**Product**
Floor-standing wavelength-dispersive X-ray fluorescence spectrometer with an automatic sample changer.

**Who needs it**
- Cement, metals and mining laboratories that measure the composition of solids and liquids day and night.
- Operators want to load a night's work at once, and to add urgent samples while a measurement runs.

**Samples**
- Solids up to 52 mm across, 30 mm tall and 0.5 kg; pressed pellets of 40 mm; fused beads of 32 mm; some liquids.
- At least 45 places within the changer's reach.
- Elements from boron to uranium. Solids are measured without air in the beam's path; liquids must never see vacuum.
- X-ray power of at least 3.5 kW at 50 kV.
- At most 5 s between the end of one measurement and the next sample standing in the beam.

**Size and site**
- Passes a doorway 1,000 mm wide. At most 1,400 mm deep, and 1,850 mm high with its cover open.
- At most 600 kg, on wheels.
- Samples are loaded standing, at a height of 850 to 1,200 mm.
- The cover opens with one hand, with 50 N or less, and stays open.
- Supply: 230 V single phase, 5.7 kW. Laboratory cooling water, helium and counter gas are available.
- Room at 18 to 25 °C. The optics must stay at a constant temperature.

**Safety**
- IEC 61010-1 and 61010-2-091. X-rays go off if any shielding is opened.
- Moving parts within reach stop when the cover opens; the measurement goes on.
- A power cut must not drop a sample.

**Business**
- 150 a year.
- Parts and assembly at most 65,000 euros each.
- Processes and suppliers are open.

## Design

**Forty-five samples in a one-metre doorway**

The heaviest sample is solid steel, 52 x 30 mm: 0.5 kg. I want every sample in the same holder, so I draw a turned stainless cassette with a 52.5 bore and a 29 mm opening in its floor. It weighs about 0.16 kg, so the changer lifts 0.66 kg; I size for 1 kg. Aluminium rings centre the 40 and 32 mm samples. Two cassettes are brass, for liquids.

A single ring of 45 cassettes at 67.5 mm pitch would be 45 x 67.5 / π = 967 mm across its centres and 1,030 over the rims. That does not pass the door. I choose flat trays and a Cartesian changer. On trays of the same size, a square grid gives 24 + 16 + 3 = 43 places. Staggered rows, 58.5 apart, give 28 + 20 + 3 = 51.

At that pitch the 63 mm rims stand only 4.5 mm apart, too little for fingers outside. The jaws therefore spread inside the mouth, into a groove. Their lips reach 1.45 mm under its edge, so the load hangs on an edge and not on friction. An M4 screw drives them and locks itself.

**A beam held at one end**

Rails at both sides of the trays would stand where the operator reaches in. I hang one beam from the rear and let it slide sideways. It is a T extrusion 919 long.

With the head fully forward, I estimate 75 N m on the rear rails. They lie 145 apart: 75 / 0.145 = 520 N, shared by two blocks on each rail. The 12 mm aluminium plate behind them is the weak link. Half the torque twists each half of it, 383 long: 37,500 x 383 / (26,000 x 118,000) = 0.0047 rad, or 4.6 mm at the front row. Two 60 x 60 x 4 tubes screwed to its back bring this to about 0.4 mm. Slots in the end cheeks level the beam, and a sensor on the gripper finds each cassette's height.

X and Y each have a 57 mm stepper and a 24-tooth pulley, 72 mm a turn. The rated 35 N takes 35 x 0.0115 = 0.4 N m of the motor's 1.2. It accelerates the roughly 14 kg of beam and head at about 2 m/s². Z needs some 13 N of its 60.

**Changing samples without losing the vacuum**

The chamber holds about 27 litres. Opening it for each sample would cost far more than 5 s. I put a small lock above a two-place turret: one sample is measured while the next is pumped down or flushed with helium. The half turn takes 180 / 90 = 2 s plus ramps. The turret's inertia is about 0.09 kg m², so 2 N m brings it to speed in about 0.1 s.

A lift presses the sample's pot against the lock from below. With the lock open, air pushes on 73.5 mm of seal: 4,240 mm² x 0.101 = 430 N. With both O-rings squeezed I allow 700 N. A screw of 2 mm lead at 35% efficiency needs 0.64 N m of the motor's 1.2, and it locks itself. The lid rises 4 mm before it swings, so it does not scrape its seal.

**Tube below, optics in iron**

Lit from above, a sample's face would move with its thickness. Lit from below, every face lies on the cassette's floor. The price is that spills fall toward the tube, so one filter is a beryllium shield. The tube's window stands 28 mm from the sample, because intensity falls with distance squared. The filter wheel still turns between them, 1.5 mm over the window.

Boron's line at 6.76 nm on the 16 nm multilayer needs sin θ = 0.42, or 25 degrees. Uranium's at 0.091 nm on LiF200 needs 13 degrees. The travel is 0 to 76.5 degrees, and twice that for the detectors. Gears could tie the two angles together, but their errors could not be corrected. Each shaft gets its own servo motor with a strain wave gearbox, a 24:100 belt and a glass grating. The two counters, 0.88 kg at about 165 mm, load their shaft with at most 1.4 N m, and the arm adds a little; 4 N m is available. The shafts run in matched bearings on ground seats only 0.002 tight, because a normal press fit would multiply the preload.

Milling the chamber from solid iron would turn 27 litres, some 190 kg, into chips each time. To save that cost I have it sand cast in grey iron round one core, with 1.1 degrees of draft, and mill only the sealing and mounting faces. The walls, 14 to 16 mm thick, also stop X-rays. The optics sit on one ground steel plate that closes the rear; air holds it on with about 18 kN.

Two 100 W mats hold the chamber at 35 °C. I estimate a loss of 8 W/K through its foam and a bay 6 K over the room: at 18 °C that is 11 x 8 = 88 W. At 25 °C there are still 4 K to regulate with.

**Cabinet and price**

At 150 a year, press dies would not pay back. Panels, doors and most brackets are laser-cut and, where they need it, bent. The bowed console and the pilasters are vacuum formed, which needs only a simple tool. The frame is welded from 40 x 40 x 4 tube, whose wall takes M4 threads directly. Shafts, pots and the lock's tower are turned; the changer's main plates are cut by laser and finished on the mill.

The hood is hot-bent acrylic on a steel frame. Opened upright it would reach 1,286 + 626 = 1,912 mm. I stop it at 37.5 degrees, and two 400 N gas springs hold it there.

Bought parts include the generator (60 kV, 4.2 kW, limited to 3.6), tube, counters, crystals, pumps, motors and rails. At 4 l/min the water warms by 3,600 / 279 = 13 K. Fifteen drives need eight stepper outputs and seven for DC motors, so four identical cards with two of each serve them all. The changer's moving leads are flat cables in two rolling loops, clamped at both ends; motors and signals enter the vacuum through separate feedthroughs.

**Building and servicing it**

The frame is fitted with generator, pumps and cooling. The optics are built on their plate and pushed into the chamber, the loader goes on top, and the whole is lowered onto three levelling studs. The electronics, side panels, doors and deck follow, then the changer as one unit, the hood, the roof, the rear panels and the trays. Counters, crystals and collimators are reached through a 330 x 205 hatch behind the front doors; both are opened, and the skirt below them and the mullion between them are unscrewed first.

**Check against the brief**

- Places: met, 51 for the 45 needed; 43 cassettes and three centring rings are supplied. Sample sizes: met for solids, as 52 x 30 mm fits the 52.5 bore, 30.5 deep below its groove. Missed for liquids, which also need a film cell in their cassette: a cup that fits the bore and a film that withstands them are still to be chosen.
- Sample mass: met by the gripper, whose Z drive needs 13 N of its 60, and by the trays. On pins set further in, a front tray would tilt if the heaviest samples stood only along one side edge, and the small rear tray with one at its left end: some centres would lie up to 51 mm outside the pins. The outer pins therefore stand near the trays' corners, and the centres of all places lie at least 15 mm inside them.
- Boron to uranium: the angles are covered; sensitivity is to be tested.
- X-ray power: met, 3.6 kW for the 3.5 asked, at up to 60 kV, with the limit that the supply needs.
- Changeover: met by calculation, just over 2 s of the 5, if the next sample has been pumped down and lowered into the turret before the measurement ends. Lowering it takes 49 / 15 = 3.3 s more. Missed when a liquid follows a solid: filling the chamber with helium at 10 l/min takes about 3 minutes. Pumping it out again for the next solid, at 2.2 l/s down to 0.5 mbar, takes at least 27 / 2.2 x ln 2,000 = 93 s, which is missed too. The controller runs liquids together, so that each wait comes once; can the buyer accept both there?
- Width: met, 869 of 1,000 over the hood's screws. Depth: met, 1,272 of 1,400 from console to switch knob. Height: met, about 1,660 of 1,850 open.
- Mass: met, estimated at 520 kg of 600; that is 130 kg on average on each 250 kg castor.
- Loading height: met, deck at 1,000 and rims at 1,046, between 850 and 1,200.
- Cover: opening force estimated at 40 N; the gas springs should hold it open with 22 N to spare at the handle. Both are to be tested.
- Supply: not shown yet. With every unit at its rated current they would add up to 27 A, or 6.1 kVA, on a 32 A breaker. I therefore limit the generator to 3.6 kW in its settings: 6.1 - 0.6 = 5.5 kVA. On estimated currents that is too close to 5.7 kW: the makers' input figures for generator, pumps and power supply must be added up before release. To be tested.
- Constant temperature: heating power suffices, 88 W of 200. In a room at 25 °C, though, the foam sheds only 4 x 8 = 32 W. What tube, motors and preamplifiers give the chamber has to be worked out and kept below that; stability is to be tested.
- Vacuum for solids, helium for liquids: provided; the control sequence is to be tested.
- X-ray safety: met for doors, hatch, tube and lock, whose switches cut the X-rays. Missed for the loader's top plate and the optics plate, which are bolted on and have no switch. Each must get one in the interlock: places and brackets for them have to be worked out, and the free inputs counted. Leakage and conformity are to be tested.
- Open cover: switches act within 12 mm of lift. Without current the beam would coast, so the hood relay first makes the cards brake it: from 0.4 m/s that takes 0.4 / 2 = 0.2 s and 40 mm. The relay cuts the changer's and loader's motors 0.4 s after the switches act. The measurement goes on: its drives hang on cards 3 and 4, which stay live, and the hood is not in the X-ray interlock. There is no guard lock, so stopping distance is to be tested.
- Power cut: the jaws lock, and so does Z. It has no brake, and with a lead of 4 mm only the motor's detent would hold it. Its screw therefore has the lift's 2 mm lead, which locks itself but halves the speed, to 30 mm/s. To be tested.
- Cost: not costed. Parts and assembly still have to be priced against the 65,000 euros. Casting, laser work, vacuum forming and identical cards serve it.

Other trade-offs: the tube's 112 mm nose is a special order. Taking the optics plate right out means removing the loader and filter wheel and lifting the spectrometer. The flat cables pass close to sheet edges at their tray and arm, which could chafe them; these edges need a protective profile like the one in the bay's floor.

Not yet in the model that follows:
- Release waits for these: switches on both plates, film cell, edge profiles for the flat cables.
- It also waits for the makers' input figures, the sum of the heat given to the chamber, the costing, and the buyer's answer on the two waits around liquids.

design.py (build123d, millimetres) builds the pieces and their assembly, and ends with product, the parts list, where each made piece names the folder of its shop programs. Its other words: bodies: what moves as one, the first standing still; joins: how the copies of a body hold; joints: a tree, each at 0 in the pose drawn; stops: copies that meet at the end of a range; loops: pins that close a linkage; couples: gears, screws, belts and cables; followers: pushed along until they touch; cables: drawn only; order: each copy with the way it comes from, and how far; show: about six seconds of the product at work; yearly: how many are made in a year; spec: the ratings, loads, sizes and flows of such a product; drives: what moves each axis; tools: tool points with their payload. Part 1 of 7:

FILE: design.py
"""Wavelength-dispersive X-ray fluorescence spectrometer with an X-Y sample changer."""

import math
from dataclasses import dataclass, field

from build123d import *


X, Y, Z = Vector(1, 0, 0), Vector(0, 1, 0), Vector(0, 0, 1)
SIDES = (-1, 1)
CUT = Mode.SUBTRACT
HERE = Location()


def polar(r, degrees):
    return r * math.cos(math.radians(degrees)), r * math.sin(math.radians(degrees))


def circle_of(r, count, start=0):
    return [polar(r, start + 360 * k / count) for k in range(count)]


def corners(w, h):
    return [(a * w / 2, b * h / 2) for a in SIDES for b in SIDES]


def aim(at, way, across=None):
    """A place whose z axis points along way."""
    return Location(Plane(origin=at, x_dir=across, z_dir=way))


def inset(points, by):
    """A counter-clockwise outline with each side moved inward; by is one size, or one for each side."""
    by = by if isinstance(by, list) else [by] * len(points)
    lines = []
    for (x0, y0), (x1, y1), step in zip(points, points[1:] + points[:1], by):
        length = math.hypot(x1 - x0, y1 - y0)
        nx, ny = (y0 - y1) / length, (x1 - x0) / length
        lines.append((nx, ny, nx * x0 + ny * y0 + step))
    return [((c * e - b * f) / (a * e - b * d), (a * f - c * d) / (a * e - b * d)) for (a, b, c), (d, e, f) in zip(lines[-1:] + lines[:-1], lines)]


# ---------------------------------------------------------------- cabinet
HALF_W = 430
DEPTH = 1150
SKIN = 1.5  # panel sheet
EDGE_BREAK = 0.3  # metal blanks too large for the tumbler have their cut edges brushed to this before they are bent and coated; the deck's top edges are chamfered
SILL_Z = 90  # lower edge of the panels
DECK_Z, DECK_T, DECK_END = 1000, 4, 710
DECK_UNDER = DECK_Z - DECK_T
ROOF_Z = 1346
SIDE_END = 793.5  # rear edge of the light side panels
DARK_Y, DARK_SEAM, DARK_TOP = 795, 905, 1060
HOUSING_Y, HOUSING_SEAM, HOUSING_LIP = 652, 917, 10
BAND_HALF, BAND_Z = 311, 857
WRAP_X = BAND_HALF + 2  # the side panels wrap round the front as far as this
PLINTH_X, PLINTH_IN, PLINTH_Z, PLINTH_LIP = 410, 8, 6, 25
SKIRT_SCREW_Z, SKIRT_SCREW_Y, SKIRT_LUG = 50, (60, 310, DEPTH - 310, DEPTH - 60), (30, 5, 12)  # the skirts come off from outside, to reach the castors; lug: width, thickness, length below its screw
SLOT_L, SLOT_W, SLOT_PITCH, SLOT_COUNT, SLOT_MIDDLE = 70, 7, (95, 15), (3, 48), (968, 482)
PILASTER_W, PILASTER_H, PILASTER_D, PILASTER_T, PILASTER_X = 112, 765, 9, 2, 369.5
MULLION_HALF, MULLION_Y = 85, -15
DOOR_PIVOT, DOOR_BOW = (300, -14), 4.5  # each door stands out toward the middle by this angle
DOOR_FACE, DOOR_HEEL, DOOR_TOE, DOOR_D, DOOR_SLOPE, DOOR_SLOPE_L = -12, -10, 244, 23, 57, 33
DOOR_Z, DOOR_TOP, DOOR_SHIM = 93, 850.5, (6.2, 12, 1.7)  # each door stands on its lower pin; a shim under the upper takes up what the frame is out
DOOR_SWING, DOOR_STOP_R, DOOR_STOP_PIN, DOOR_TAB_W = 135, 18, (6, 4.5), 10  # a pin under each door lands on a tab of its bracket, before the door meets its pilaster
DOOR_TAB_WAY = -DOOR_BOW - DOOR_SWING - math.degrees(math.asin((DOOR_STOP_PIN[0] + DOOR_TAB_W) / 2 / DOOR_STOP_R))
CATCH_X, CATCH_Z, CATCH_L, STRAP_Z = 72, 700, 26.6, 200
STRIP_T, STRIP_TOP, STRIP_W, STRIP_R, STRIP_RIB, RIB_W, RIB_DEEP = 2, 845, (46, 74, 126), 6, 25, 2, 0.6
CONSOLE_HALF, CONSOLE_SLOPE, CONSOLE_OUT, CONSOLE_BOW, CONSOLE_THICK, CONSOLE_T = 205, 40, 68, 22, 40, 3
BOND, STRETCH = 0.1, 0.6  # a glue line; an O-ring that must stay on its spigot is stretched by this
TIGHT, SNUG, PRESS = 0.02, 0.01, 0.04  # interference of a bearing's seat, of its journal, and of a pressed pin
MATCHED, WARM_SEAT = 0.002, 0.005  # interference of the matched pairs, whose seats and journals are finished to the measured rings; that of a seat in aluminium, which grows by as much at 35 C
RUN_OUT, RUN_OUT_W = 0.5, 2  # the relief at each ground shoulder: on the diameter, and its width
CONSOLE = Location((0, 0, DECK_UNDER), (CONSOLE_SLOPE, 0, 0))  # z = 0 is the sloping face
BUTTON_X, STOP_X, BUTTON_DOWN, BUTTON_HOLE = 35, 120, 52, 22.3  # IEC 60947-5-1 panel hole
CONSOLE_BLOCK_X, CONSOLE_BLOCK_W, CONSOLE_BLOCK_Y, CONSOLE_BLOCK_Z = 172, 30, (-40, -9), 950
CONSOLE_BRACKET, CONSOLE_BRACKET_T = 40, 4  # width and legs; two of them bear someone who leans on the ledge
LAMP_Y = 828
JUNCTION, JUNCTION_Z, JUNCTION_X, JUNCTION_FOOT = (24, 84), 1212, (-11, 5), 3  # on the right post, where the lamp's lead is parted to take the roof off; x of its screw and of its body from the post's middle
FAN_AT, FAN_SIZE, FAN_HOLES = [(-150, 780), (150, 780)], 120, 105
INTAKE_AT, INTAKE_H, FILTER_T = [(x, 110) for x in (-200, -60, 80)], 38, 8  # three fans in the base plate blow room air past the chamber, ahead of generator and pumps
SKIRT_SLOTS = (7, 4)  # it enters under the skirts and through these slots in the rear one
GLAND_AT, LAN_AT, KEY_AT, MAIN_SWITCH_AT, MAIN_SWITCH_HOLES = (-340, 560), (340, 560), (340, 680), (-340, 680), 48
SERVICE_SIZE, SERVICE_Z, SERVICE_LAP, REAR_SCREW_Z = (560, 570), 700, 22, (300, 600, 850)  # the rear panel stays on with its supplies; the rack is reached through a cover
SERVICE_Y = DEPTH + 0.5 + SKIN  # the cover lies on the heads of rivet nuts
WATER_AT, GAS_AT = [(115, 300), (265, 300)], [(x, 360) for x in (-230, -190, -150)]  # water in and out; helium, counter gas in and out

# Welded frame of 40 x 40 x 4 tube
TUBE, TUBE_WALL, TUBE_R = 40, 4, 6
POST_X = HALF_W - SKIN - TUBE / 2
INNER_X = POST_X - TUBE / 2
FRONT_Y, MID_Y, REAR_Y = SKIN + TUBE / 2, DARK_Y + TUBE / 2, DEPTH - SKIN - TUBE / 2
BASE_UNDER, BASE_T = SILL_Z + SKIN, 5
BASE_Z = BASE_UNDER + BASE_T
LOW_Z, RACK_RAIL_Z = BASE_Z + TUBE / 2, 520
BAND_RAIL_Z, DECK_RAIL_Z, PANEL_RAIL_Z = BAND_Z + SKIN + TUBE / 2, DECK_UNDER - TUBE / 2, 1035
TOP_RAIL_Z, TOP_RAIL_Y = ROOF_Z - SKIN - TUBE / 2, (HOUSING_Y + 20, DEPTH - 4)
DECK_RAIL_Y = DECK_END - TUBE / 2
RAIL_HOLES = (-300, -275, 0, 275, 300)
PANEL_HOLES = RAIL_HOLES[1:4]
VENT_SCREW_Z, UPPER_SCREW_Z, CHEEK_SCREW_Z = (120, 500, 880), (930, 1035), (1105, 1177.5, 1250)
ROOF_SCREW_Y, HEAD_RAIL_Y, HEAD_RAIL_Z = (777, 890, 945, 1110), 720, 1284
SIDE_RAIL_Y, SIDE_RAIL_HOLES = (FRONT_Y + MID_Y) / 2, (-200, 200)
CASTOR_AT = [(side * 335, y) for side in SIDES for y in (85, DEPTH - 85)]
BAY_WALL_Y = 1050

# ---------------------------------------------------------------- hood, drawn shut about its hinge
HINGE = (621, 1286)
HOOD_OPEN = 37.5
HOOD = Location((0, *HINGE), (-HOOD_OPEN, 0, 0))
HOOD_HALF, HOOD_T = 424.5, 5
HOOD_BACK_EDGE, HOOD_TONGUE, HOOD_SLIT = HOUSING_Y - HINGE[0] - 3, 414, 9  # shut, shell and cheeks end 3 before the housing; the shell's edge swings in under the roof
HOOD_LINE = [(0, 41), (-566, 41), (-626, -219), (-618, -281)]  # rear, brow, crease, front edge
HOOD_TUBE, HOOD_WALL, HOOD_R, HOOD_TUBE_Y, HOOD_LEG_END = (80, 40), 3, 5, -64, -272
RIVET_NUT_D, RIVET_NUT_HEAD = 6, 0.5
GROMMET_HOLE, GROMMET_D, GROMMET_LIP, SLEEVE_D, SLEEVE_HEAD = 8, 14, 2, 6, 1  # the acrylic floats in rubber; each screw clamps only a steel sleeve
HOOD_BAR_Z = HOOD_LINE[0][1] - HOOD_T - GROMMET_LIP - HOOD_TUBE[1] / 2
HOOD_LEG_X = HOOD_HALF - GROMMET_LIP - HOOD_TUBE[1] / 2
HANDLE_SPAN, HANDLE_D, HANDLE_RISE, HANDLE_UP = 180, 22, 42, 24
WASHER = (6.4, 18, 1.6)  # ISO 7093, M6
BROW = (Vector(0, *HOOD_LINE[1]) - Vector(0, *HOOD_LINE[2])).normalized()
HANDLE = aim(Vector(0, *HOOD_LINE[2]) + BROW * HANDLE_UP, X.cross(BROW), X)
LATCH_W, LATCH_Y, LATCH_Z, MAGNET_D, MAGNET_H = 78, (-611, -591), (DECK_Z - HINGE[1], DECK_Z - HINGE[1] + 40), 12, 3
LATCH_X, HOOD_SWITCH_IN, HOOD_SWITCH_SUNK, CODED_TAG, TAG_SUNK = HOOD_HALF - LATCH_W / 2, 27.5, 0.5, (12, 6), 2.5  # a switch in the deck reads a tag in each latch block across 3; it drops out with the front edge 8 over the deck, 12 at worst
HOOD_SWITCH_AT = [(s * (LATCH_X - HOOD_SWITCH_IN), HINGE[0] + sum(LATCH_Y) / 2) for s in SIDES]
HINGE_T, LUG_X, LUG_T, HINGE_SHOULDER, HINGE_SHIM = 5, INNER_X + 3, 6, 10, (8.2, 14, 2)  # shims take up what the weldments are out
TAIL_L, TAIL_HALF, STOP_R, STOP_PIN = 65, 6, 55, 10  # the lug's tail lands on a pin when the hood is open
STOP_AT = (HOOD * Pos(0, STOP_R, -TAIL_HALF - STOP_PIN / 2)).position
STRUT_L, STRUT_TOP, STRUT_FOOT, STRUT_RISE, STRUT_THREAD = 285, (-6, -55), (772, 1037), 11, 12.5  # the springs hold the hood open with 22 N to spare at the handle; shut, they lift it with 5 N against 45 N of the magnets
STRUT_X = LUG_X + LUG_T  # the springs stand outside their lugs, clear of the beam at the end of its travel
STRUT_HEAD = (HOOD * Pos(0, *STRUT_TOP)).position
STRUT_WAY = Vector(0, *STRUT_FOOT) - STRUT_HEAD

# ---------------------------------------------------------------- magazine
CASSETTE_H, CASSETTE_FOOT, CASSETTE_D, CASSETTE_RIM, CASSETTE_BORE, CASSETTE_MASK = 38, (55.5, 5.5), 58, (63, 4, 9), 52.5, 29
GRIP_GROOVE = (57, 2, 4.5)  # diameter, below the top, width
RING_H, RING_PLAY, PELLET_D, BEAD_D = 8, 0.3, 40, 32  # a ring is dropped into the cassette to centre a sample smaller than its bore
PITCH = 67.5
ROW = PITCH * math.sin(math.radians(60))
FIRST_ROW, TRAY_FRONT, TRAY_W, TRAY_T, TRAY_Z, TRAY_HOLE = 48, 15.5, 300, 5, 1008, 56
TRAY_X = 152  # the two front trays are centred on the cabinet
LEFT_TRAY, RIGHT_TRAY, REAR_TRAY = (-TRAY_X, FIRST_ROW), (TRAY_X, FIRST_ROW), (-196.5, 590)
LEFT_ROWS, RIGHT_ROWS = 5, 7
TRAY_PIN, TRAY_PIN_PLAY, TRAY_SLOT, TRAY_PIN_CLEAR = 6, 0.2, 7.6, 7  # one hole and one slot locate each tray; its other pins only carry it, in ISO 273 coarse holes
CASSETTE_Z = TRAY_Z + TRAY_T - CASSETTE_FOOT[1]
REAR_PLACES = [(k * PITCH, 0) for k in (-1, 0, 1)]
REAR_PINS = [(-92, -30), (-92, 55), (92, -30), (PITCH, 55)]  # the last stands aside, so the tray fits one way round only


def place_of(row, column):
    return (column - 1.25 - 0.5 * (row % 2)) * PITCH, row * ROW


def tray_pins(rows):
    """Four near the corners, outside the centres of all places; those between the places carry the tray's middle, and let it fit one way round only."""
    between = [(s * 1.25 * PITCH, (row + (s < 0) + 2 / 3) * ROW) for row in range(1, rows - 2, 2) for s in SIDES]
    return [(x, y) for x in (-138, 141) for y in (-26, (rows - 1) * ROW + 26)] + between


STEEL_PLACES = [(RIGHT_TRAY, place_of(r, c)) for r in range(RIGHT_ROWS) for c in range(4)]
STEEL_PLACES += [(LEFT_TRAY, place_of(r, c)) for r, c in [(0, 0), (0, 1), (0, 2), (0, 3), (1, 3), (2, 2), (3, 3), (4, 2)]] + [(REAR_TRAY, p) for p in REAR_PLACES]
LIQUID_PLACES = [(LEFT_TRAY, place_of(r, 0)) for r in (2, 3)]
TRAY_PINS = [(at, pin) for at, pins in ((LEFT_TRAY, tray_pins(LEFT_ROWS)), (RIGHT_TRAY, tray_pins(RIGHT_ROWS)), (REAR_TRAY, REAR_PINS)) for pin in pins]
PIN_AT = [(x + a, y + b) for (x, y), (a, b) in TRAY_PINS]
LOCK_BOX = ((-298, -198), (364, 545), (DECK_Z, 1042))
LOCK_BOX_SIDE = 450  # its left wall ends here
LOCK_BOX_POSTS = [(-275, 495), (-235, 530)]
DECK_SLOT = (-318, 165)
HOSE_AT, LEADS_AT, HOSE_HOLE, CABLE_WAY, CABLE_WAY_SIZE, DECK_GAP = (-288, 478), (20, 475), 14, (140, 975), (120, 46), 3  # the lock is set to the gripper within the gap

# ---------------------------------------------------------------- changer, about the gripper's tool point at the top of its stroke
TOOL = Vector(-184, 208, 1087)
CHANGER = Location(TOOL)
Z_DOWN, Z_STROKE = 24, 80
SLIDE = CHANGER * Pos(0, 0, -Z_DOWN)
X_RANGE, Y_RANGE, JAW_STROKE = (-137, 455.5), (-160, 382), 5
RAILS = {  # width, height, hole pitch, screw, counterbore depth; carriage: height, gap, width, length, hole pitches, thread depth
    15: (15, 15, 60, 4, 5.3, 28, 4.3, 34, 61.4, (26, 26), 5),
    12: (12, 8, 25, 3, 4.5, 13, 3, 27, 34.7, (15, 20), 3.5),
    9: (9, 6.5, 20, 3, 3.5, 10, 2, 20, 39.9, (16, 15), 3),
}
NEMA = {23: (56.4, 47.14, 38.1, 8, 21), 17: (42.3, 31, 22, 5, 24), 11: (28, 23, 22, 5, 20)}  # side, hole pitch, pilot, shaft, its length
SCREW_D = 8  # Tr8 lead screws
BELT_PITCH, BELT_W, BELT_BACK, BELT_LAND, PULLEY_L, PULLEY_MID = 3, 9, 0.8, 0.38, 20.2, 13.85  # HTD 3M
AXIS_TEETH, IDLER_SLOT = 24, 13.5
AXIS_R = AXIS_TEETH * BELT_PITCH / (2 * math.pi)
BELT_OFF = 6.5  # from the plate's face to the middle of the belt
X_FACE, X_PLATE_T, X_PLATE_Z, CHEEK_T = 1035, 12, (1075, 1280), 4
X_HALF, SHIM = INNER_X - CHEEK_T, (25, 3)  # shims on the left take up what the welded frame is out
X_ENDS, CHEEK_SLOT = (SHIM[1] - X_HALF, X_HALF), 10  # the slots level the beam
X_TUBE, X_TUBE_Z, X_TUBE_HOLES = (60, 4, 750), (1110, 1245), [(x, s * 16) for x in range(-350, 351, 140) for s in SIDES]  # two closed tubes keep the plate from twisting
X_RAIL_L, X_RAIL_Z, X_BELT_Z, X_MOTOR, X_IDLER, X_HOME = 760, (1103, 1248), 1178, -345, 357, (-300, 1157)
X_BLOCKS = [(x, z) for x in (-18, 60) for z in (X_RAIL_Z[0] - TOOL.Z, X_RAIL_Z[1] - TOOL.Z)]
CARRIAGE_BACK, CARRIAGE_T, CARRIAGE_X, CARRIAGE_Z = X_FACE - RAILS[15][5] - TOOL.Y, 10, (-40, 105), (-6, 189)
X_CLAMP_X, CLAMP_L, CLAMP_SPACER = 10, 30, RAILS[15][5] - 2 * BELT_OFF
WEB, WEB_Z, BEAM_TOP, BEAM_X, BEAM_FLANGE, BEAM_BOSS, BEAM_LIP = (30, 40), 23, 189, (-34, 105), 5, 12, 155
BEAM_Y = (-130, CARRIAGE_BACK - CARRIAGE_T)
BOSS_AT = (BEAM_X[1] - SKIN - BEAM_BOSS / 2, BEAM_TOP - SKIN - BEAM_BOSS / 2 - 1)
WEB_MID, BEAM_R = sum(WEB) / 2, 1.6
END_T, END_STEM = 3, (0, 42)
Y_RAIL_L, Y_RAIL_MID, Y_RAIL_Z, Y_BELT_Z, Y_MOTOR, Y_IDLER, Y_HOME = 885, 315, (48, 167), 138, 735, -111, (535, 85)
Y_BLOCKS = [(59, Y_RAIL_Z[0]), (144, Y_RAIL_Z[0]), (70, Y_RAIL_Z[1])]
Y_CLAMP_Y = 144
CABLE_TRAY, TRAY_LIP, COVER_SCREW_Y = ((48.5, BEAM_X[1] + SKIN), (BEAM_Y[0] - END_T, 200), (120, 153)), 12, (-80, 180, 690)
FLAT, FLAT_CLAMP, FLAT_HOLES, LANE = (28, 3), (44, 12, 5), 36, 4.5  # the moving leads lie side by side in a self-supporting flat cable
LOOP_X, LOOP_FIXED_Y, Y_LOOP = 71, 186, 284  # the Y loop rolls in the tray; this much of it is straight
ARM_Y, ARM_T, ARM_X, ARM_UNDER, ARM_TOP = (62, 118), 2, (42.5, 90.5), 20, 172  # the arm that takes the loop's end under the web to the head
FLOOR_LOOP_Y, FLOOR_FIXED_X, FOOT_X, CABLE_FOOT_T, X_LOOP = 975, 20, 25, 3, 321  # the X loop rolls on the bay's floor
CLIP, CLIP_Y = (12, 14), (320, 470, 620)
BUFFER, BUMPER, X_STOP, Y_BUFFER = (15, 20), (15, 8), (1002, 1177.5), (556.5, 100)  # rubber end stops; the bumper on the right halts the beam short of the hood's frame
FRONT_BUFFER, FRONT_BUFFER_AT = (15, 8, 6), (18, 68)  # diameter, height, stud
HEAD_X, HEAD_Y, HEAD_Z, HEAD_T = (-31, 28), (40, 164), (-2, 153), 1
HEAD_WINDOW, HEAD_WINDOW_Z = 11, (59, 73)
PLATE_BACK, PLATE_T, PLATE_Z = WEB[0] - RAILS[12][5], 6, (23, 181.5)
PLATE_FACE = PLATE_BACK - PLATE_T
Z_RAIL_L, Z_RAIL_AT, Z_BLOCK_Z, Z_SCREW, Z_SCREW_L, Z_LEAD, Z_MOTOR_Z, Z_MOUNT_T = 120, (96, 86), 126, (-8.5, 132), 125, 2, 147, 7
Z_HOME = (118, 110)
CARRIER_BACK, CARRIER_T, LUG_Z, NUT_PCD = PLATE_FACE - RAILS[9][5], 5, (106, 114), 16
GRIPPER_HALF, GRIPPER_Y, GRIPPER_Z, GRIPPER_ROOF, GRIPPER_PLATE_T = 13, (-32, 108), (6, 21), 3, 3
JAW_W, JAW_Y, JAW_LIP, JAW_NUT_Y, JAW_NUT, JAW_SCREW_Z, JAW_LEAD, JAW_MOTOR_Y = 12, (9, 25.3), 27.7, 15, (7, 4), 12, 0.7, (34, 60)
JAW_FINGER, JAW_LIP_T, JAW_GUIDE, JAW_CHANNEL = 3.3, 1.5, 29, (22, 72)
HEAD_NOTCH = GRIPPER_HALF + 2  # half the notch in the head's cover, which clears the gripper's plate by 1 a side
PROBE_TIP = (-9.5, 27.5, 2.5)  # a sensor over the cassette's rim finds its height, and tells brass from steel
LEAD_AT, LEAD_HOLE = (0, JAW_CHANNEL[1] - 2.5), 4.5

# ---------------------------------------------------------------- loader, about the turret's axis at the height of the sample's face
TURRET_AT = Vector(-135, 298, 939)
LOADER = Location(TURRET_AT)
TURRET_R, TURRET_D, TURRET_Z = 130, 360, (7, 19)
PORT, SAMPLE = (0, TURRET_R), (0, -TURRET_R)
INDEX_R, INDEX_PIN, INDEX_SUNK = 170, (6, 24), 10  # a pin in the turret lands on one in the tub at each end of its half turn
INDEX_LAG = math.degrees(2 * math.asin(INDEX_PIN[0] / 2 / INDEX_R))
INDEX_STOPS = [polar(INDEX_R, -INDEX_LAG), polar(INDEX_R, 180 + INDEX_LAG)]
TUB_AT, TUB_D, TUB_BORE, TUB_Z, TUB_FLOOR, TUB_BOLTS = (0, -18), 450, 410, (-30.5, 39), -9, 217
TOP_T, LEAD_T = 12, 2
TOP_Z = TUB_Z[1] + TOP_T
CORD, CORD_GROOVE = 3, (4, 2.3)  # O-ring cord; its groove's width and depth
TUB_CORD_R, CORD_OFF, CORNER_R, WINDOW_R, SEAL_ROOM = 209, 4, 14, 12, (7, 2)
HUB_D, TURRET_WINDOW, SPINNER_ROOM = 50, 110, (24, 36)
WINDOW = ((-50, 112), (-48, 64))  # between tub and chamber, about the sample
WINDOW_SEAL = ((-75, 138), (-54, 69))
WINDOW_BOLTS = [(x, y) for x in (-62, 125) for y in (-10, 45)]
WINDOW_DOWELS = [(x, 17.5) for x in (-62, 125)]
HUB_TOP, TURRET_BEARING, TURRET_SEAL = -3, (15, 35, 16), (15, 26, 7)
ANVIL_BORE, SEAL_SHOULDER = 23, -21  # a sleeve backs the bearing's inner ring through this bore while the shaft is pressed in; the seal then goes in from below, and the air holds it on its shoulder
LEAD_IN_ANGLE, SEAL_LEAD_IN, HOUSING_LEAD_IN = 20, 1.5, 2.5  # cones at the mouths that the turret's lip seal and the goniometer housing's O-ring (ISO 3601-2) pass
SEAT_BEARING, SEAT_BORE, SEAT_D, SEAT_TOP = (70, 90, 10), 64.4, 90, 24
POT_D, POT_FLANGE, POT_Z, POT_HOLE, POT_SEAL, POT_STROKE, POT_LEAD_IN = 64, 82, (-3, 29), 44, 70, 34, (3, 5)
DOVETAIL, DOVETAIL_CORD = (6, 3.2, 3.05, 60), 3.5  # the grooves that keep the O-rings of pots, lift and lid: width at floor and mouth, depth, angle of the walls
TOWER_D, TOWER_FLANGE, TOWER_PILOT, TOWER_PLAY, TOWER_TOP, PORT_D, TOWER_BOLTS = 108, 128, 90, 0.2, 80, 66, 58.5
TOWER_FLAT, FLAT_FLOOR, LINE_Z, LINE_D, LINE_WAY, NIPPLE_WAY = 48, 57, 70, 10, 45, 180  # both ports of the lock open in milled flats
MANIFOLD = Location(PORT, LINE_WAY)  # x along the pump line
MANIFOLD_FLANGE, MANIFOLD_W, MANIFOLD_END, MANIFOLD_TOP, MANIFOLD_BORE, MANIFOLD_BOLTS = (50, 8), 24, 150, 85, 11, 20
LINE_SEAL, LINE_GROOVE, VALVE_X, LOCK_GAUGE_X, OUTLET = (13, 1.5), (2, 1.15), 125, 112, (14, 9, 17, 20)  # the outlet valve: thread, its length, body, its length
LID_PIVOT, LID_SWING, LID_RISE, LID_D, LID_T, LID_BOSS, LID_ARM_T, LID_HUB = (-57, 226), 61, 4, 84, 8, 8, 3, 20  # the lid rises before it swings, and comes straight down on its seal
LID_FLOAT, LID_WASHER, LID_HOLLOW = (-0.5, 0.5), (4.3, 12, 1), (68, 3)  # it floats in its arm, so that the vacuum draws it onto the tower; the hollow takes the cassette's rim
LID_MOTOR_Z, LID_SPAN, LID_LOBE, LID_BUSH, ACTUATOR = 0, 35, 22, (24, 25, 30, 2), (20, 70, 8)  # bush: diameter, length, flange, its thickness; actuator: diameter, length, rod
LID_POST_AT, ACTUATOR_AT = ((LID_PIVOT[0] + s * LID_SPAN, LID_PIVOT[1]) for s in SIDES)
LID_HUB_Z = (LID_MOTOR_Z + 7, TOWER_TOP + LID_T + LID_FLOAT[1])
LID_TOP = LID_HUB_Z[1] + LID_ARM_T - LID_FLOAT[0]
LID_SEAL, LID_PIN = 72, (4, 12)
LID_REACH = Vector(*PORT) - Vector(*LID_PIVOT)
LID_STOP = Z.cross(LID_REACH).normalized() * (LID_D + LID_PIN[0]) / 2 + Z * (TOWER_TOP - LID_PIN[1] / 2)
LID_SWITCH, LID_SWITCH_X, LID_SWITCH_HOLES, LID_SWITCH_GAP = (40, 12, 20), 61, [(x, MANIFOLD_TOP - 3.5) for x in (80, 94)], 1.5  # it looks up at a steel ear of the arm, which is in reach only with the lid shut and down
LID_EAR = MANIFOLD * Pos(LID_SWITCH_X + LID_SWITCH[1] / 2, -(MANIFOLD_W + LID_SWITCH[1]) / 2)
LIFT_TOP, LIFT_PLATE, LIFT_SEAL, LIFT_ROD, LIFT_END, LIFT_SCREW_L, LIFT_LEAD = -18, 58, 46, 25, -110, 80, 2
LIFT_BOSS, LIFT_VENT = (40, 13), (4, 1)  # the boss passes the pot's floor and holds the cassette 2 above the tower, so that the gripper has all of its groove
LIFT_STROKE = POT_Z[0] + POT_STROKE - LIFT_TOP
GUIDE_D, GUIDE_T, GUIDE_PILOT, GUIDE_END, LIFT_POST_X, LIFT_POST_L, YOKE_W, YOKE_T = 84, 8, 34, -55, 35, 85, 26, 3
YOKE_Z, LIFT_SENSOR_X, LIFT_BRACKET_Y = LIFT_END - YOKE_T / 2, 24, (31, 53)  # a sensor sees the yoke with the lift down
SEAL_SWITCH, SEAL_SWITCH_Y, SEAL_PLUNGER, SEAL_PRESS = (8, 32), -38, (3, 3), 1  # a plunger switch on the yoke meets the guide's flange; its nuts set it to trip 0.3 before the end, with both seals squeezed by 0.3 or more
MOUNT_T, MOUNT_SIZE, MOUNT_POSTS, GEAR_PCD, GEAR_PILOT = 4, (76, 46), corners(60, 30), 28, 22
LIFT_MOUNT_T = 5  # the lift bears 700 N: the motor squeezes the seals, and the air on the vented lock then rests on the self-locking screw
LIFT_MOTOR_Z = TUB_Z[0] - GUIDE_T - LIFT_POST_L - LIFT_MOUNT_T
TURRET_POST_L = 20
TURRET_MOUNT = LOADER * Pos(0, 0, TUB_Z[0] - TURRET_POST_L - MOUNT_T)
WHEEL_R, SPINNER_POST_L, SPINNER_POST_X, SPINNER_T, TYRE_Z = 22, 20, 32, 2, 22.5
SPINNER = (0, SAMPLE[1] - SEAT_D / 2 - WHEEL_R + 0.5)  # the tyre is pressed 0.5 onto the seat ring
SPINNER_Z = TUB_FLOOR + SPINNER_POST_L

# ---------------------------------------------------------------- optics, about the crystal's face
TAKE_OFF, INCIDENCE, PATH = 40, 60, 320
THETA, THETA_MAX, COUNTER_LAG = 30, 76.5, 38
OUT = Vector(math.cos(math.radians(TAKE_OFF)), 0, -math.sin(math.radians(TAKE_OFF)))  # from the sample to the crystal
DOWN = Vector(-math.cos(math.radians(INCIDENCE)), 0, -math.sin(math.radians(INCIDENCE)))  # from the sample to the tube
ACROSS = DOWN.cross(Y)
SPOT = OUT * -PATH
CRYSTAL_AT = TURRET_AT + Vector(*SAMPLE) - SPOT
OPTICS = Location(CRYSTAL_AT)
CHAMBER_Y, CHAMBER_WALL, CHAMBER_END, CHAMBER_DRAFT, CHAMBER_STOCK = (-89, 76), 16, 14, 1.1, 5.2
ROOM, ROOM_CORNER, FACET = 240, 100, 140  # half the room's size; the tube's flange lies FACET from the sample
CHAMBER_TOP = SPOT.Z + TUB_Z[0]


def on_facet(x):
    return x, SPOT.Z + (FACET - CHAMBER_WALL - (x - SPOT.X) * DOWN.X) / DOWN.Z


ROOM_LINE = [(-ROOM_CORNER, -ROOM), (ROOM_CORNER, -ROOM), (ROOM, -ROOM_CORNER), (ROOM, 60), (140, CHAMBER_TOP - CHAMBER_WALL), (SPOT.X - 118, CHAMBER_TOP - CHAMBER_WALL), on_facet(SPOT.X - 118), on_facet(-ROOM), (-ROOM, -ROOM_CORNER)]
PADS = (0, 4, 6)  # the sides that are milled: bottom, top and tube facet
ENDS = (2, 5)  # at these two the rim is narrower, to stay within the 640 that the mill travels
CAST_LINE = inset(ROOM_LINE, [-CHAMBER_WALL - CHAMBER_STOCK * (k in PADS) for k in range(len(ROOM_LINE))])
LEDGE, BEVEL_IN = 17, 22  # sole and top end in a ledge for the vise, and a bevel down to the end wall
RIM_FLANGE, RIM_LIP = (8, 14, 26), (1, 10)  # the rim stands out where the wall stays as cast, and its inner edge is milled
FLANGE_LINE = inset(ROOM_LINE, [-CHAMBER_WALL - RIM_FLANGE[0] / (2 if k in PADS else 4 if k in ENDS else 1) for k in range(len(ROOM_LINE))])
HATCH_SIZE, HATCH_R, HATCH_BOSS, HATCH_T, HATCH_CORD = (330, 205), 40, (30, 15), 8, 9  # counters, crystals and collimators are serviced from the front
HATCH = aim((0, CHAMBER_Y[0] - HATCH_BOSS[1], -17.5), -Y, X)
HATCH_BOLTS = corners(70, HATCH_SIZE[1] + 38) + corners(210, HATCH_SIZE[1] + 38) + corners(HATCH_SIZE[0] + 38, 105)
HATCH_WEB_R, CLAMP_HOLES = 95, corners(HATCH_SIZE[0] - 40, HATCH_SIZE[1] - 40)  # the end wall runs on in the opening's corners, where the casting is screwed to the mill's table
HEATER, HEATER_Y = (120, 90, 1.5), -10
FOAM, FOAM_TOP = 10, 20  # foam on walls and hatch; by the tube it ends at this height
OPTICS_T, PROBE_TAP = 16, 10
OPTICS_BACK = CHAMBER_Y[1] + OPTICS_T
RELIEF_Y, RELIEF_DEEP = (SAMPLE[1] + OPTICS_BACK - 6, -20), 2.5  # the lead lies sunk in the tub here, so that the rim screws under it can be undone and the optics plate drawn back until its dowels are free
RIM_LINE = inset(ROOM_LINE, -11)
RIM_BOLTS = [(a[0] + (b[0] - a[0]) * f, a[1] + (b[1] - a[1]) * f) for a, b, shares in zip(RIM_LINE, RIM_LINE[1:] + RIM_LINE[:1], [(0.3, 0.7), (0.2, 0.8), (0.2, 0.8), (0.5,), (0.05, 0.25, 0.43, 0.91), (0.5,), (), (0.1, 0.5, 0.85), (0.2, 0.8)]) for f in shares]
RIM_DOWEL, RIM_DOWELS = (6, 24, 10), [tuple((a + b) / 2 for a, b in zip(RIM_LINE[k - 1], RIM_LINE[k])) for k in (0, 3)]  # diameter, length, depth in the chamber; those of the optics plate are pressed into it, slide in the chamber, and have a pulling thread
DOWEL_SLOT = (1.5, 0.03)  # the second dowel of each pair stands in a slot that points at the first, with this much room along and across
RIM_SLOT = aim((RIM_DOWELS[1][0], CHAMBER_Y[1], RIM_DOWELS[1][1]), Y, (RIM_DOWELS[1][0] - RIM_DOWELS[0][0], 0, RIM_DOWELS[1][1] - RIM_DOWELS[0][1]))
TUB_SLOT = aim(Vector(*SAMPLE, TUB_Z[0]) + Vector(*WINDOW_DOWELS[1]), -Z, X)
XRAY = aim(SPOT + DOWN * FACET, DOWN, ACROSS)
XRAY_D, XRAY_PILOT, XRAY_BOLTS = 84, 60, 51
XRAY_GAP, XRAY_TIP, XRAY_NECK = 28, (24, 32), (42, 20)  # from the sample to the tube's window; diameter and length of its pointed head, and of the neck behind it
XRAY_NOSE = FACET - XRAY_GAP
ROOF_NOTCH, ROOF_NOTCH_AT = 46, (SPOT.X - 31.5, 0, CHAMBER_TOP)  # the end of the top window is rounded out, to clear the tube's neck
SOLE_T, LEVEL_GAP, LEVEL_STUD, LEVEL_HOLE = 12, 30, (12, 80, 18), 16  # three studs level the spectrometer and set its lock under the gripper
NUT_12, WASHER_12 = (12, 18, 10.8), (13, 24, 2.5)  # ISO 4032, ISO 7089
SOLE_Z = -ROOM - CHAMBER_WALL - SOLE_T
LEVEL_AT = [(-180, -70), (190, -70), (-90, 232)]
CHAMBER_RAIL_Z = CRYSTAL_AT.Z + SOLE_Z - LEVEL_GAP - TUBE / 2
SOLE_BOLTS = corners(150, 90)
WHEEL_OFF, WHEEL_T, WHEEL_HUB, BRACKET_T, BRACKET_HALF, BRACKET_FOOT = 9, 2, (14, 8), 3, 18, 30
CHANGER_SHAFT = 17  # so short that it passes under the chamber's roof; the filter wheel goes on and off through the top window
FILTER_R, FILTER_HOLE, FILTER_D, FILTER_MOTOR, FILTER_GAP = 38, 14, 93, 53, 1.5  # the wheel turns in the top window, between the tube's window and the beam to the crystal
FILTER_OFF = FILTER_MOTOR - XRAY_GAP + FILTER_GAP  # from its motor's face; should the hub slip, it lands on the motor before the wheel meets the tube
FILTER_INDEX, FILTER_INDEX_HOLE, FILTER_EAR, FILTER_EDGE = (24, 0), 12, 24, 16  # the sensor stands in an ear on the bracket's low side, where it passes under the roof; the high edge clears the tube
APERTURE_R, APERTURES = 28, (15, 10, 8, 5)  # with the fine and medium collimators they take in 27, 19, 17 and 13 mm of the cassette's 29; the coarse is used from 10 down, the extra coarse from 8
APERTURE_PITCH, APERTURE_FLAT = 60, 18  # with its largest aperture in the beam the wheel's flat is up, and passes under the chamber's roof
FOILS = {"Beryllium filter": 0.15, "Thin aluminium filter": 0.25, "Thick aluminium filter": 0.75, "Iron filter": 0.1, "Copper filter": 0.25, "Lead filter": 0.1}  # the beryllium shields the tube from dust and spills
FILTERS = len(FOILS) + 1
COLLIMATOR_R, COLLIMATOR, COLLIMATOR_MOUTH, COLLIMATOR_EAR, BLADE = 28, (22, 70), 14, (30, 45, 3), 0.05  # the ear: radius and angle of its screw on the drum, thickness
BLADE_GAPS = {"Medium collimator": 0.5, "Fine collimator": 0.18, "Extra coarse collimator": 3.2, "Coarse collimator": 1.2}  # 0.4, 0.15, 2.6 and 1 degree in the plane of diffraction
DRUM_D, DRUM_OFF, DRUM_HOLLOW, DRUM_BEARING_Z = 82, 34, (28, 60), 16
BLOCK_T, BLOCK_HALF, BLOCK_LEG, BLOCK_FOOT, BLOCK_LOBE = 30, 24, (-8, 56), 14, (-32, -17, 8)  # the leg stands back from the detector arm
BLOCK_TOP = CHAMBER_Y[1] + COLLIMATOR_R
BLOCK_DOWEL, BLOCK_DOWELS = (5, 16), [(x, BLOCK_TOP, BLOCK_T / 2) for x in (2, 46)]
GEARED_L, GEARED_FLANGE, GEARED_HOLES = 67, (42, 4), corners(35, 18)
FILTER = aim(SPOT + DOWN * FILTER_MOTOR + ACROSS * FILTER_R, -DOWN, ACROSS)  # each changer: its motor's face, z toward the wheel
APERTURE = aim(SPOT + OUT * 109 + Y * APERTURE_R, -OUT, OUT.cross(Y))
SOLLER = aim(SPOT + OUT * 238 - Y * COLLIMATOR_R, -OUT, OUT.cross(Y))
BLOCK_SLOT = SOLLER * aim(BLOCK_DOWELS[1], -Y, X)
INDEX_Y, INDEX_HOLE, SENSOR_GAP = {"aperture": 24, "collimator": -23}, 6, 0.8
AXLE = aim((0, 0, 0), Y, X)  # turned pieces of the goniometer: z along its axis
CRYSTAL_ARM = AXLE * Rot(0, 0, TAKE_OFF + THETA - 90)  # x toward the drum's axis
DETECTOR_ARM = AXLE * Rot(0, 0, TAKE_OFF + 2 * THETA)  # x toward the flow counter
CRYSTAL_KINDS = {  # what each is, and its 2d in nm
    "Crystal LiF200": ("lithium fluoride (200)", 0.403), "Crystal LiF220": ("lithium fluoride (220)", 0.285), "Crystal LiF420": ("lithium fluoride (420)", 0.18),
    "Crystal Ge": ("germanium (111)", 0.653), "Crystal InSb": ("indium antimonide (111)", 0.748), "Crystal PET": ("pentaerythritol (002)", 0.874),
    "Crystal WSi": ("tungsten-silicon multilayer", 5.5), "Crystal CrSc": ("chromium-scandium multilayer", 8), "Crystal NiC": ("nickel-carbon multilayer", 16),
}
CRYSTALS, CRYSTAL, CRYSTAL_R, CRYSTAL_DRUM_Z, CARRIER_Z = len(CRYSTAL_KINDS), (38, 24, 3), 62, (-12, 12), (17, 23)
DRUM_BORE, DRUM_WEB, DRUM_HUB, ARM_PILOT, CARRIER_PILOT = 106, 3, 11, 40, 10
DETENT_R, DETENT_D, DETENT_BALL, DETENT_GAP = 26, 1.2, 2.5, 0.45  # a light ball plunger holds the drum while its motor is off
DRUM_SCALE, SCALE_R, SCALE_HEAD, SCALE_HOLES = (60, 84, 0.5), 36, (10, 20, 3.5), 14  # a ring scale reads where the drum has stopped, and theta makes up for it
ARM_Z, FLOW_DOWELS, SCINT_DOWELS, COUNTER_DOWEL = (58, 68), [(148, 0), (176, 0)], [(150, 0), (200, 0)], (4, 12)
ARM_DOWELS = FLOW_DOWELS + [polar(x, -COUNTER_LAG) for x, _ in SCINT_DOWELS]
FLOW_BOLTS, SCINT_BOLTS, COUNTER_FOOT = [(x, -23) for x in (134, 154)], [(x, 26) for x in (134, 154)], 5  # beside each counter, where a key reaches them through the hatch
OUTER_BEARING, INNER_BEARING, OUTER_SEAL, INNER_SEAL = (40, 62, 12), (15, 28, 7), (45, 58, 7), (17, 26, 6)
HOUSING_D, HOUSING_FLANGE, OUTER_AT, INNER_AT, HOLLOW_END, SHAFT_END = 80, (112, 10), 90, 84, 161, 202
SNAP_RING, SNAP_GROOVE = (1.75, 1.2, 6), (29.2, 1.3, 1.2)  # SB 28, without lugs, keeps the theta pair's outer rings: width, thickness, gap; its groove: diameter, width, land behind it
HOLLOW_MOUTH = HOLLOW_END + SNAP_GROOVE[1] + SNAP_GROOVE[2]
HOUSING_END = OUTER_AT + 2 * OUTER_BEARING[2]
GRATING_AT, PULLEY_AT, DRIVE_POST_L = (132, 172), (140.5, 180.5), (75, 115)  # two theta, theta
SPACER_L = HOLLOW_END - INNER_AT - 2 * INNER_BEARING[2]  # both spacers are ground to it together: the nut clamps the inner rings, and the matched bearings give the preload
OUTER_NUT, INNER_NUT = (58, 50, 11), (25, 21, 9)  # KMK8 and KMK2: diameter, face, width; grub screws lock each on its thread
DRIVE_TEETH, DRIVE_C, READ_R = (100, AXIS_TEETH), 117.4, 66  # the belts have 144 teeth
DRIVE_MOUNTS = [aim((side * DRIVE_C, OPTICS_BACK + length + MOUNT_T, 0), -Y, Z) for side, length in zip((1, -1), DRIVE_POST_L)]
FEEDTHROUGH_AT, BIAS_PORT_AT, GAS_UNION_AT = [(-15, 125), (30, 125)], [(70, 135), (95, 135)], [(170, 62), (195, 45)]  # motors, signals; both counters; gas in and out
PUMP_PORT_AT, GAUGE_AT, VENT_AT, OUTLET_AT, PROBE_AT = (150, -130), (140, 100), (200, -20), (-60, -190), (-120, -110)
NUT_RING = (40, 50, 2.5)  # DIN 988; it keeps the KMK8 nut clear of the bearing cap

# ---------------------------------------------------------------- guard switches
GUARD, GUARD_NUT, GUARD_GAP = (12, 50), (12, 17, 4), 2
SWITCH_BRACKET, SWITCH_T, SWITCH_UP, SWITCH_REACH, SWITCH_HOLES = (42, 20, 31), 2, 19, 18, [(s * 15, -12) for s in SIDES]
SWITCH_OFF = SWITCH_REACH + GUARD_GAP
XRAY_BAND = (20, 0.8)  # the tube's body is brass: its switch sees this steel band, across 1.2
SWITCH_BRACKETS = [  # hatch and tube; y points at what the switch sees
    OPTICS * HATCH * Pos(100, -HATCH_SIZE[1] / 2 - HATCH_BOSS[0] - SWITCH_OFF, -HATCH_BOSS[1]),
    OPTICS * XRAY * Location((0, XRAY_D / 2 + SWITCH_OFF), 180),
]
DOOR_SWITCH_Z, DOOR_SWITCH_REACH = 640, 24.5

# ---------------------------------------------------------------- supplies
FOOT_T, FOOT_HOLE, HV_SOCKET, DAMPER = 3, 6, (-170, 20), (16, 18)  # the vacuum pumps stand on dampers, drawn 2 lower under their load
UNITS = {  # where each stands on the base plate, and the pitches of its four bolts
    "Generator": ((-120, 440), (470, 480)),
    "Chamber pump": ((-150, 970), (300, 160)),
    "Lock pump": ((270, 590), (160, 300)),
    "Water tank": ((265, 230), (170, 200)),
    "Water pump": ((160, 920), (130, 100)),
    "Resin cartridge": ((320, 930), (80, 80)),
    "Heat exchanger": ((190, 1050), (220, 60)),
    "Flow switch": ((40, 745), (80, 50)),
}
PUMPS = ("Chamber pump", "Lock pump")
PUMP_FEET = [(x + a, y + b) for (x, y), pitch in map(UNITS.get, PUMPS) for a, b in corners(*pitch)]
RACK_Y, RACK_T, RACK_HALF = MID_Y + TUBE / 2, 4, 360
RACK = aim((0, RACK_Y + RACK_T, 750), Y, -X)  # z out of the plate, y up
CARD, CARD_T, CARD_HOLES, CARD_POST = (160, 100), 1.6, corners(150, 90), 10
CARD_PLUGS = {"stepper 1": (-50, -42), "stepper 2": (-15, -42), "motor 1": (30, -42), "motor 2": (55, -42), "24 V": (-55, 42), "bus in": (-16, 42), "bus out": (0, 42), "inputs 1": (30, 42), "inputs 2": (55, 42)}
CARD_AT = [(x, 150) for x in (-264, -88, 88, 264)]
RACK_UNITS = {  # place, size
    "Controller": ((-215, 5), (220, 120, 60)),
    "Power supply": ((59, 5), (218, 105, 41)),
    "Valve block": ((275, 5), (100, 60, 55)),
    "Breaker": ((280, -140), (36, 85, 70)),
    "Contactor": ((170, -140), (55, 85, 90)),
    "Safety relay": ((70, -140), (45, 100, 110)),
    "Detector supply": ((-200, -140), (180, 90, 50)),
    "Branch breaker": ((325, -140), (36, 85, 70)),
    "Earth bar": ((230, -140), (30, 85, 30)),
    "Hood relay": ((118, -140), (22.5, 100, 110)),
    "Fuse block": ((-76, 5), (40, 90, 40)),
    "Interlock relay": ((196, 5), (45, 100, 110)),
    "Temperature controller": ((-325, -140), (45, 85, 90)),
    "Helium regulator": ((343, 5), (30, 60, 70)),
}
RACK_WINDOW, RACK_WINDOW_SIZE = (-40, -132), (136, 80)

# ---------------------------------------------------------------- fasteners
# Set screws, sensors, the hinge screws and the screws of the drives and pumps go in with medium threadlocker, the collimator drum's nut with one for vacuum. None is used on the acrylic hood or its handle.
THREAD = {2.5: 0.45, 3: 0.5, 4: 0.7, 5: 0.8, 6: 1, 8: 1.25}  # coarse pitch
CLEAR = {2.5: 2.9, 3: 3.4, 4: 4.5, 5: 5.5, 6: 6.6, 8: 9}
CAP_HEAD = {2.5: 4.5, 3: 5.5, 4: 7, 5: 8.5, 6: 10, 8: 13}
STANDARD = {"Cap screw": "ISO4762", "Button screw": "ISO7380", "Flat screw": "ISO10642", "Set screw": "ISO4026"}
FASTENERS = []


@dataclass(eq=False)
class Screws:
    """A row of like screws or standoffs: where their heads bear, the way they point, and the thickness that they clamp."""

    piece: str
    way: Vector
    at: list
    grip: float = 0
    frame: Location = field(default_factory=Location)
    body: str = "frame"

    def __post_init__(self):
        self.kind, size = self.piece.rsplit(" M", 1)
        self.d, self.length = map(float, size.split("x"))
        self.shank = 1.5 * self.d if self.kind == "Standoff" else self.length
        first = sum(len(s.at) for s in FASTENERS if s.piece == self.piece)
        self.names = [f"{self.piece}-{first + k + 1}" for k in range(len(self.at))]
        FASTENERS.append(self)

    def places(self, seen_from=HERE):
        return [seen_from.inverse() * self.frame * aim(p, -self.way) for p in self.at]

    def topped(self, piece, grip):
        """The screws that hold a plate on these standoffs."""
        return Screws(piece, self.way, [Vector(p) - self.way * (self.length + grip) for p in self.at], grip, self.frame, self.body)

    def step(self, *onward):
        """How they are put in; onward are the further moves by which they come to their holes."""
        out = Plane(self.places()[0]).z_dir
        if onward:
            return {"put": self.names, "path": [list(move) for move in (out * (self.shank + 2), *onward)]}
        return {"put": self.names, "from": list(out), "travel": self.shank + 2}


def rail_holes(size, length, every=1):
    count = int((length - 10) // RAILS[size][2]) + 1
    return [(k - (count - 1) / 2) * RAILS[size][2] for k in range(0, count, every)]


def rail_grip(size):
    return RAILS[size][1] - RAILS[size][4]


def ears(size):
    return [(0, side * (size[1] / 2 + 7)) for side in SIDES]


# Cabinet
SIDE_SKIRT_SCREWS = [Screws("Button screw M4x6", X * -s, [(s * PLINTH_X, y, SKIRT_SCREW_Z) for y in SKIRT_SCREW_Y], SKIN) for s in SIDES]
END_SKIRT_SCREWS = [Screws("Button screw M4x6", Y * -s, [(x, DEPTH / 2 + s * (DEPTH / 2 - PLINTH_IN), SKIRT_SCREW_Z) for x in (-345, 345)], SKIN) for s in SIDES]
SIDE_SCREWS = Screws("Button screw M4x6", Z, [(s * (HALF_W - 12), y, SILL_Z) for s in SIDES for y in (80, 400, 720)], SKIN)
VENT_SCREWS = [Screws("Button screw M4x6", X * -s, [(s * HALF_W, y, z) for y in (MID_Y, REAR_Y) for z in VENT_SCREW_Z + UPPER_SCREW_Z], SKIN) for s in SIDES]
REAR_SCREWS = Screws("Button screw M4x6", -Y, [(x, DEPTH, z) for x in PANEL_HOLES for z in (LOW_Z, PANEL_RAIL_Z)] + [(s * POST_X, DEPTH, z) for s in SIDES for z in REAR_SCREW_Z], SKIN)
SERVICE_SCREWS = Screws("Button screw M4x12", -Y, [(a * (SERVICE_SIZE[0] + SERVICE_LAP) / 2, SERVICE_Y, SERVICE_Z + b * (SERVICE_SIZE[1] + SERVICE_LAP) / 2) for a in (-1, 0, 1) for b in (-1, 0, 1) if a or b], SKIN)
ROOF_SCREWS = Screws("Button screw M4x6", -Z, [(s * POST_X, y, ROOF_Z) for s in SIDES for y in ROOF_SCREW_Y], SKIN)
HEAD_RAIL_ENDS = (SHIM[1] - INNER_X, INNER_X)
HEAD_RAIL_SCREWS = [Screws(f"Button screw M4x{length}", X * s, [(x - 2 * s, HEAD_RAIL_Y + 25, TOP_RAIL_Z)], INNER_X + 2 - abs(x)) for s, x, length in zip(SIDES, HEAD_RAIL_ENDS, (10, 6))]
DECK_SCREWS = Screws("Flat screw M4x10", -Z, [(x, y, DECK_Z) for x in PANEL_HOLES for y in (FRONT_Y, DECK_RAIL_Y)], DECK_T)
SIDE_TOP_SCREWS = Screws("Flat screw M4x10", -Z, [(s * POST_X, SIDE_RAIL_Y + y, DECK_Z) for s in SIDES for y in SIDE_RAIL_HOLES], DECK_T + SKIN)
JUNCTION_AT = Pos(POST_X, MID_Y - TUBE / 2, JUNCTION_Z)
JUNCTION_SCREW = Screws("Button screw M4x8", Y, [(JUNCTION_X[0], -JUNCTION_FOOT, 0)], JUNCTION_FOOT, JUNCTION_AT)
BAY_SCREWS = Screws("Button screw M4x6", -Z, [(x, MID_Y, DECK_UNDER + SKIN) for x in PANEL_HOLES], SKIN)
DOOR_TOP_SCREWS = Screws("Button screw M4x10", Z, [(x, FRONT_Y, BAND_Z - 3) for x in RAIL_HOLES if x], 3 + SKIN)
DOOR_FOOT_SCREWS = Screws("Button screw M4x8", Z, [(x, FRONT_Y, BASE_UNDER - 3) for x in RAIL_HOLES if x], 3)
MULLION_TOP_SCREW = Screws("Button screw M4x8", Z, [(0, FRONT_Y, BAND_Z - SKIN)], 2 * SKIN)
MULLION_FOOT_SCREWS = Screws("Button screw M4x6", Z, [(s * 50, FRONT_Y, SILL_Z) for s in SIDES], SKIN)
CATCH_SCREWS = Screws("Button screw M4x8", -Y, [(s * CATCH_X, MULLION_Y + SKIN, CATCH_Z) for s in SIDES], SKIN)
CONSOLE_BRACKET_SCREWS = Screws("Button screw M4x10", Y, [(s * CONSOLE_BLOCK_X, -CONSOLE_BRACKET_T, DECK_RAIL_Z) for s in SIDES], CONSOLE_BRACKET_T + SKIN)
CONSOLE_SCREWS = Screws("Button screw M4x16", Z, [(s * CONSOLE_BLOCK_X, -22, CONSOLE_BLOCK_Z - CONSOLE_BRACKET_T) for s in SIDES], CONSOLE_BRACKET_T)
MAIN_SWITCH_SCREWS = Screws("Button screw M4x16", -Y, [(MAIN_SWITCH_AT[0] + a, DEPTH + 6, MAIN_SWITCH_AT[1] + b) for a, b in corners(MAIN_SWITCH_HOLES, MAIN_SWITCH_HOLES)], 6 + SKIN)
FAN_SCREWS = Screws("Button screw M4x10", -Y, [(x + a, SERVICE_Y, z + b) for x, z in FAN_AT for a, b in corners(FAN_HOLES, FAN_HOLES)], SKIN)
INTAKE_SCREWS = Screws("Button screw M4x20", Z, [(x + a, y + b, BASE_UNDER - FILTER_T) for x, y in INTAKE_AT for a, b in corners(FAN_HOLES, FAN_HOLES)], FILTER_T + BASE_T)
UNIT_SCREWS = Screws("Cap screw M5x8", -Z, [(x + a, y + b, BASE_Z + FOOT_T) for name, ((x, y), pitch) in UNITS.items() if name not in PUMPS for a, b in corners(*pitch)], FOOT_T)
PUMP_SCREWS = Screws("Cap screw M5x8", -Z, [(x, y, BASE_Z + DAMPER[1] + FOOT_T) for x, y in PUMP_FEET], FOOT_T)
RACK_SCREWS = Screws("Button screw M4x8", -Y, [(x, RACK_Y + RACK_T, z) for x in RAIL_HOLES[::2] for z in (RACK_RAIL_Z, DECK_RAIL_Z)], RACK_T)
RACK_UNIT_SCREWS = Screws("Button screw M4x6", -Z, [(x + a, y + b, 2) for (x, y), size in RACK_UNITS.values() for a, b in ears(size)], 2, RACK)
CARD_POSTS = Screws("Standoff M3x10", -Z, [(x + a, y + b, 0) for x, y in CARD_AT for a, b in CARD_HOLES], 0, RACK)
CARD_SCREWS = CARD_POSTS.topped("Button screw M3x6", CARD_T)
BOX_POSTS = Screws("Standoff M4x40", -Z, [(x, y, DECK_Z) for x, y in LOCK_BOX_POSTS])
BOX_SCREWS = BOX_POSTS.topped("Button screw M4x8", 2)
# Hood
HOOD_PROUD = GROMMET_LIP + SLEEVE_HEAD
HOOD_GRIP = HOOD_PROUD + HOOD_T + GROMMET_LIP - RIVET_NUT_HEAD
CHEEK_SCREWS = [Screws("Button screw M4x20", X * -s, [(s * (HOOD_HALF + HOOD_T + HOOD_PROUD), HOOD_TUBE_Y, z) for z in (-41, -242)], HOOD_GRIP, HOOD, "hood") for s in SIDES]
SHELL_SCREWS = Screws("Button screw M4x20", -Z, [(x, HOOD_TUBE_Y, HOOD_LINE[0][1] + HOOD_PROUD) for x in (-365, 0, 365)], HOOD_GRIP, HOOD, "hood")
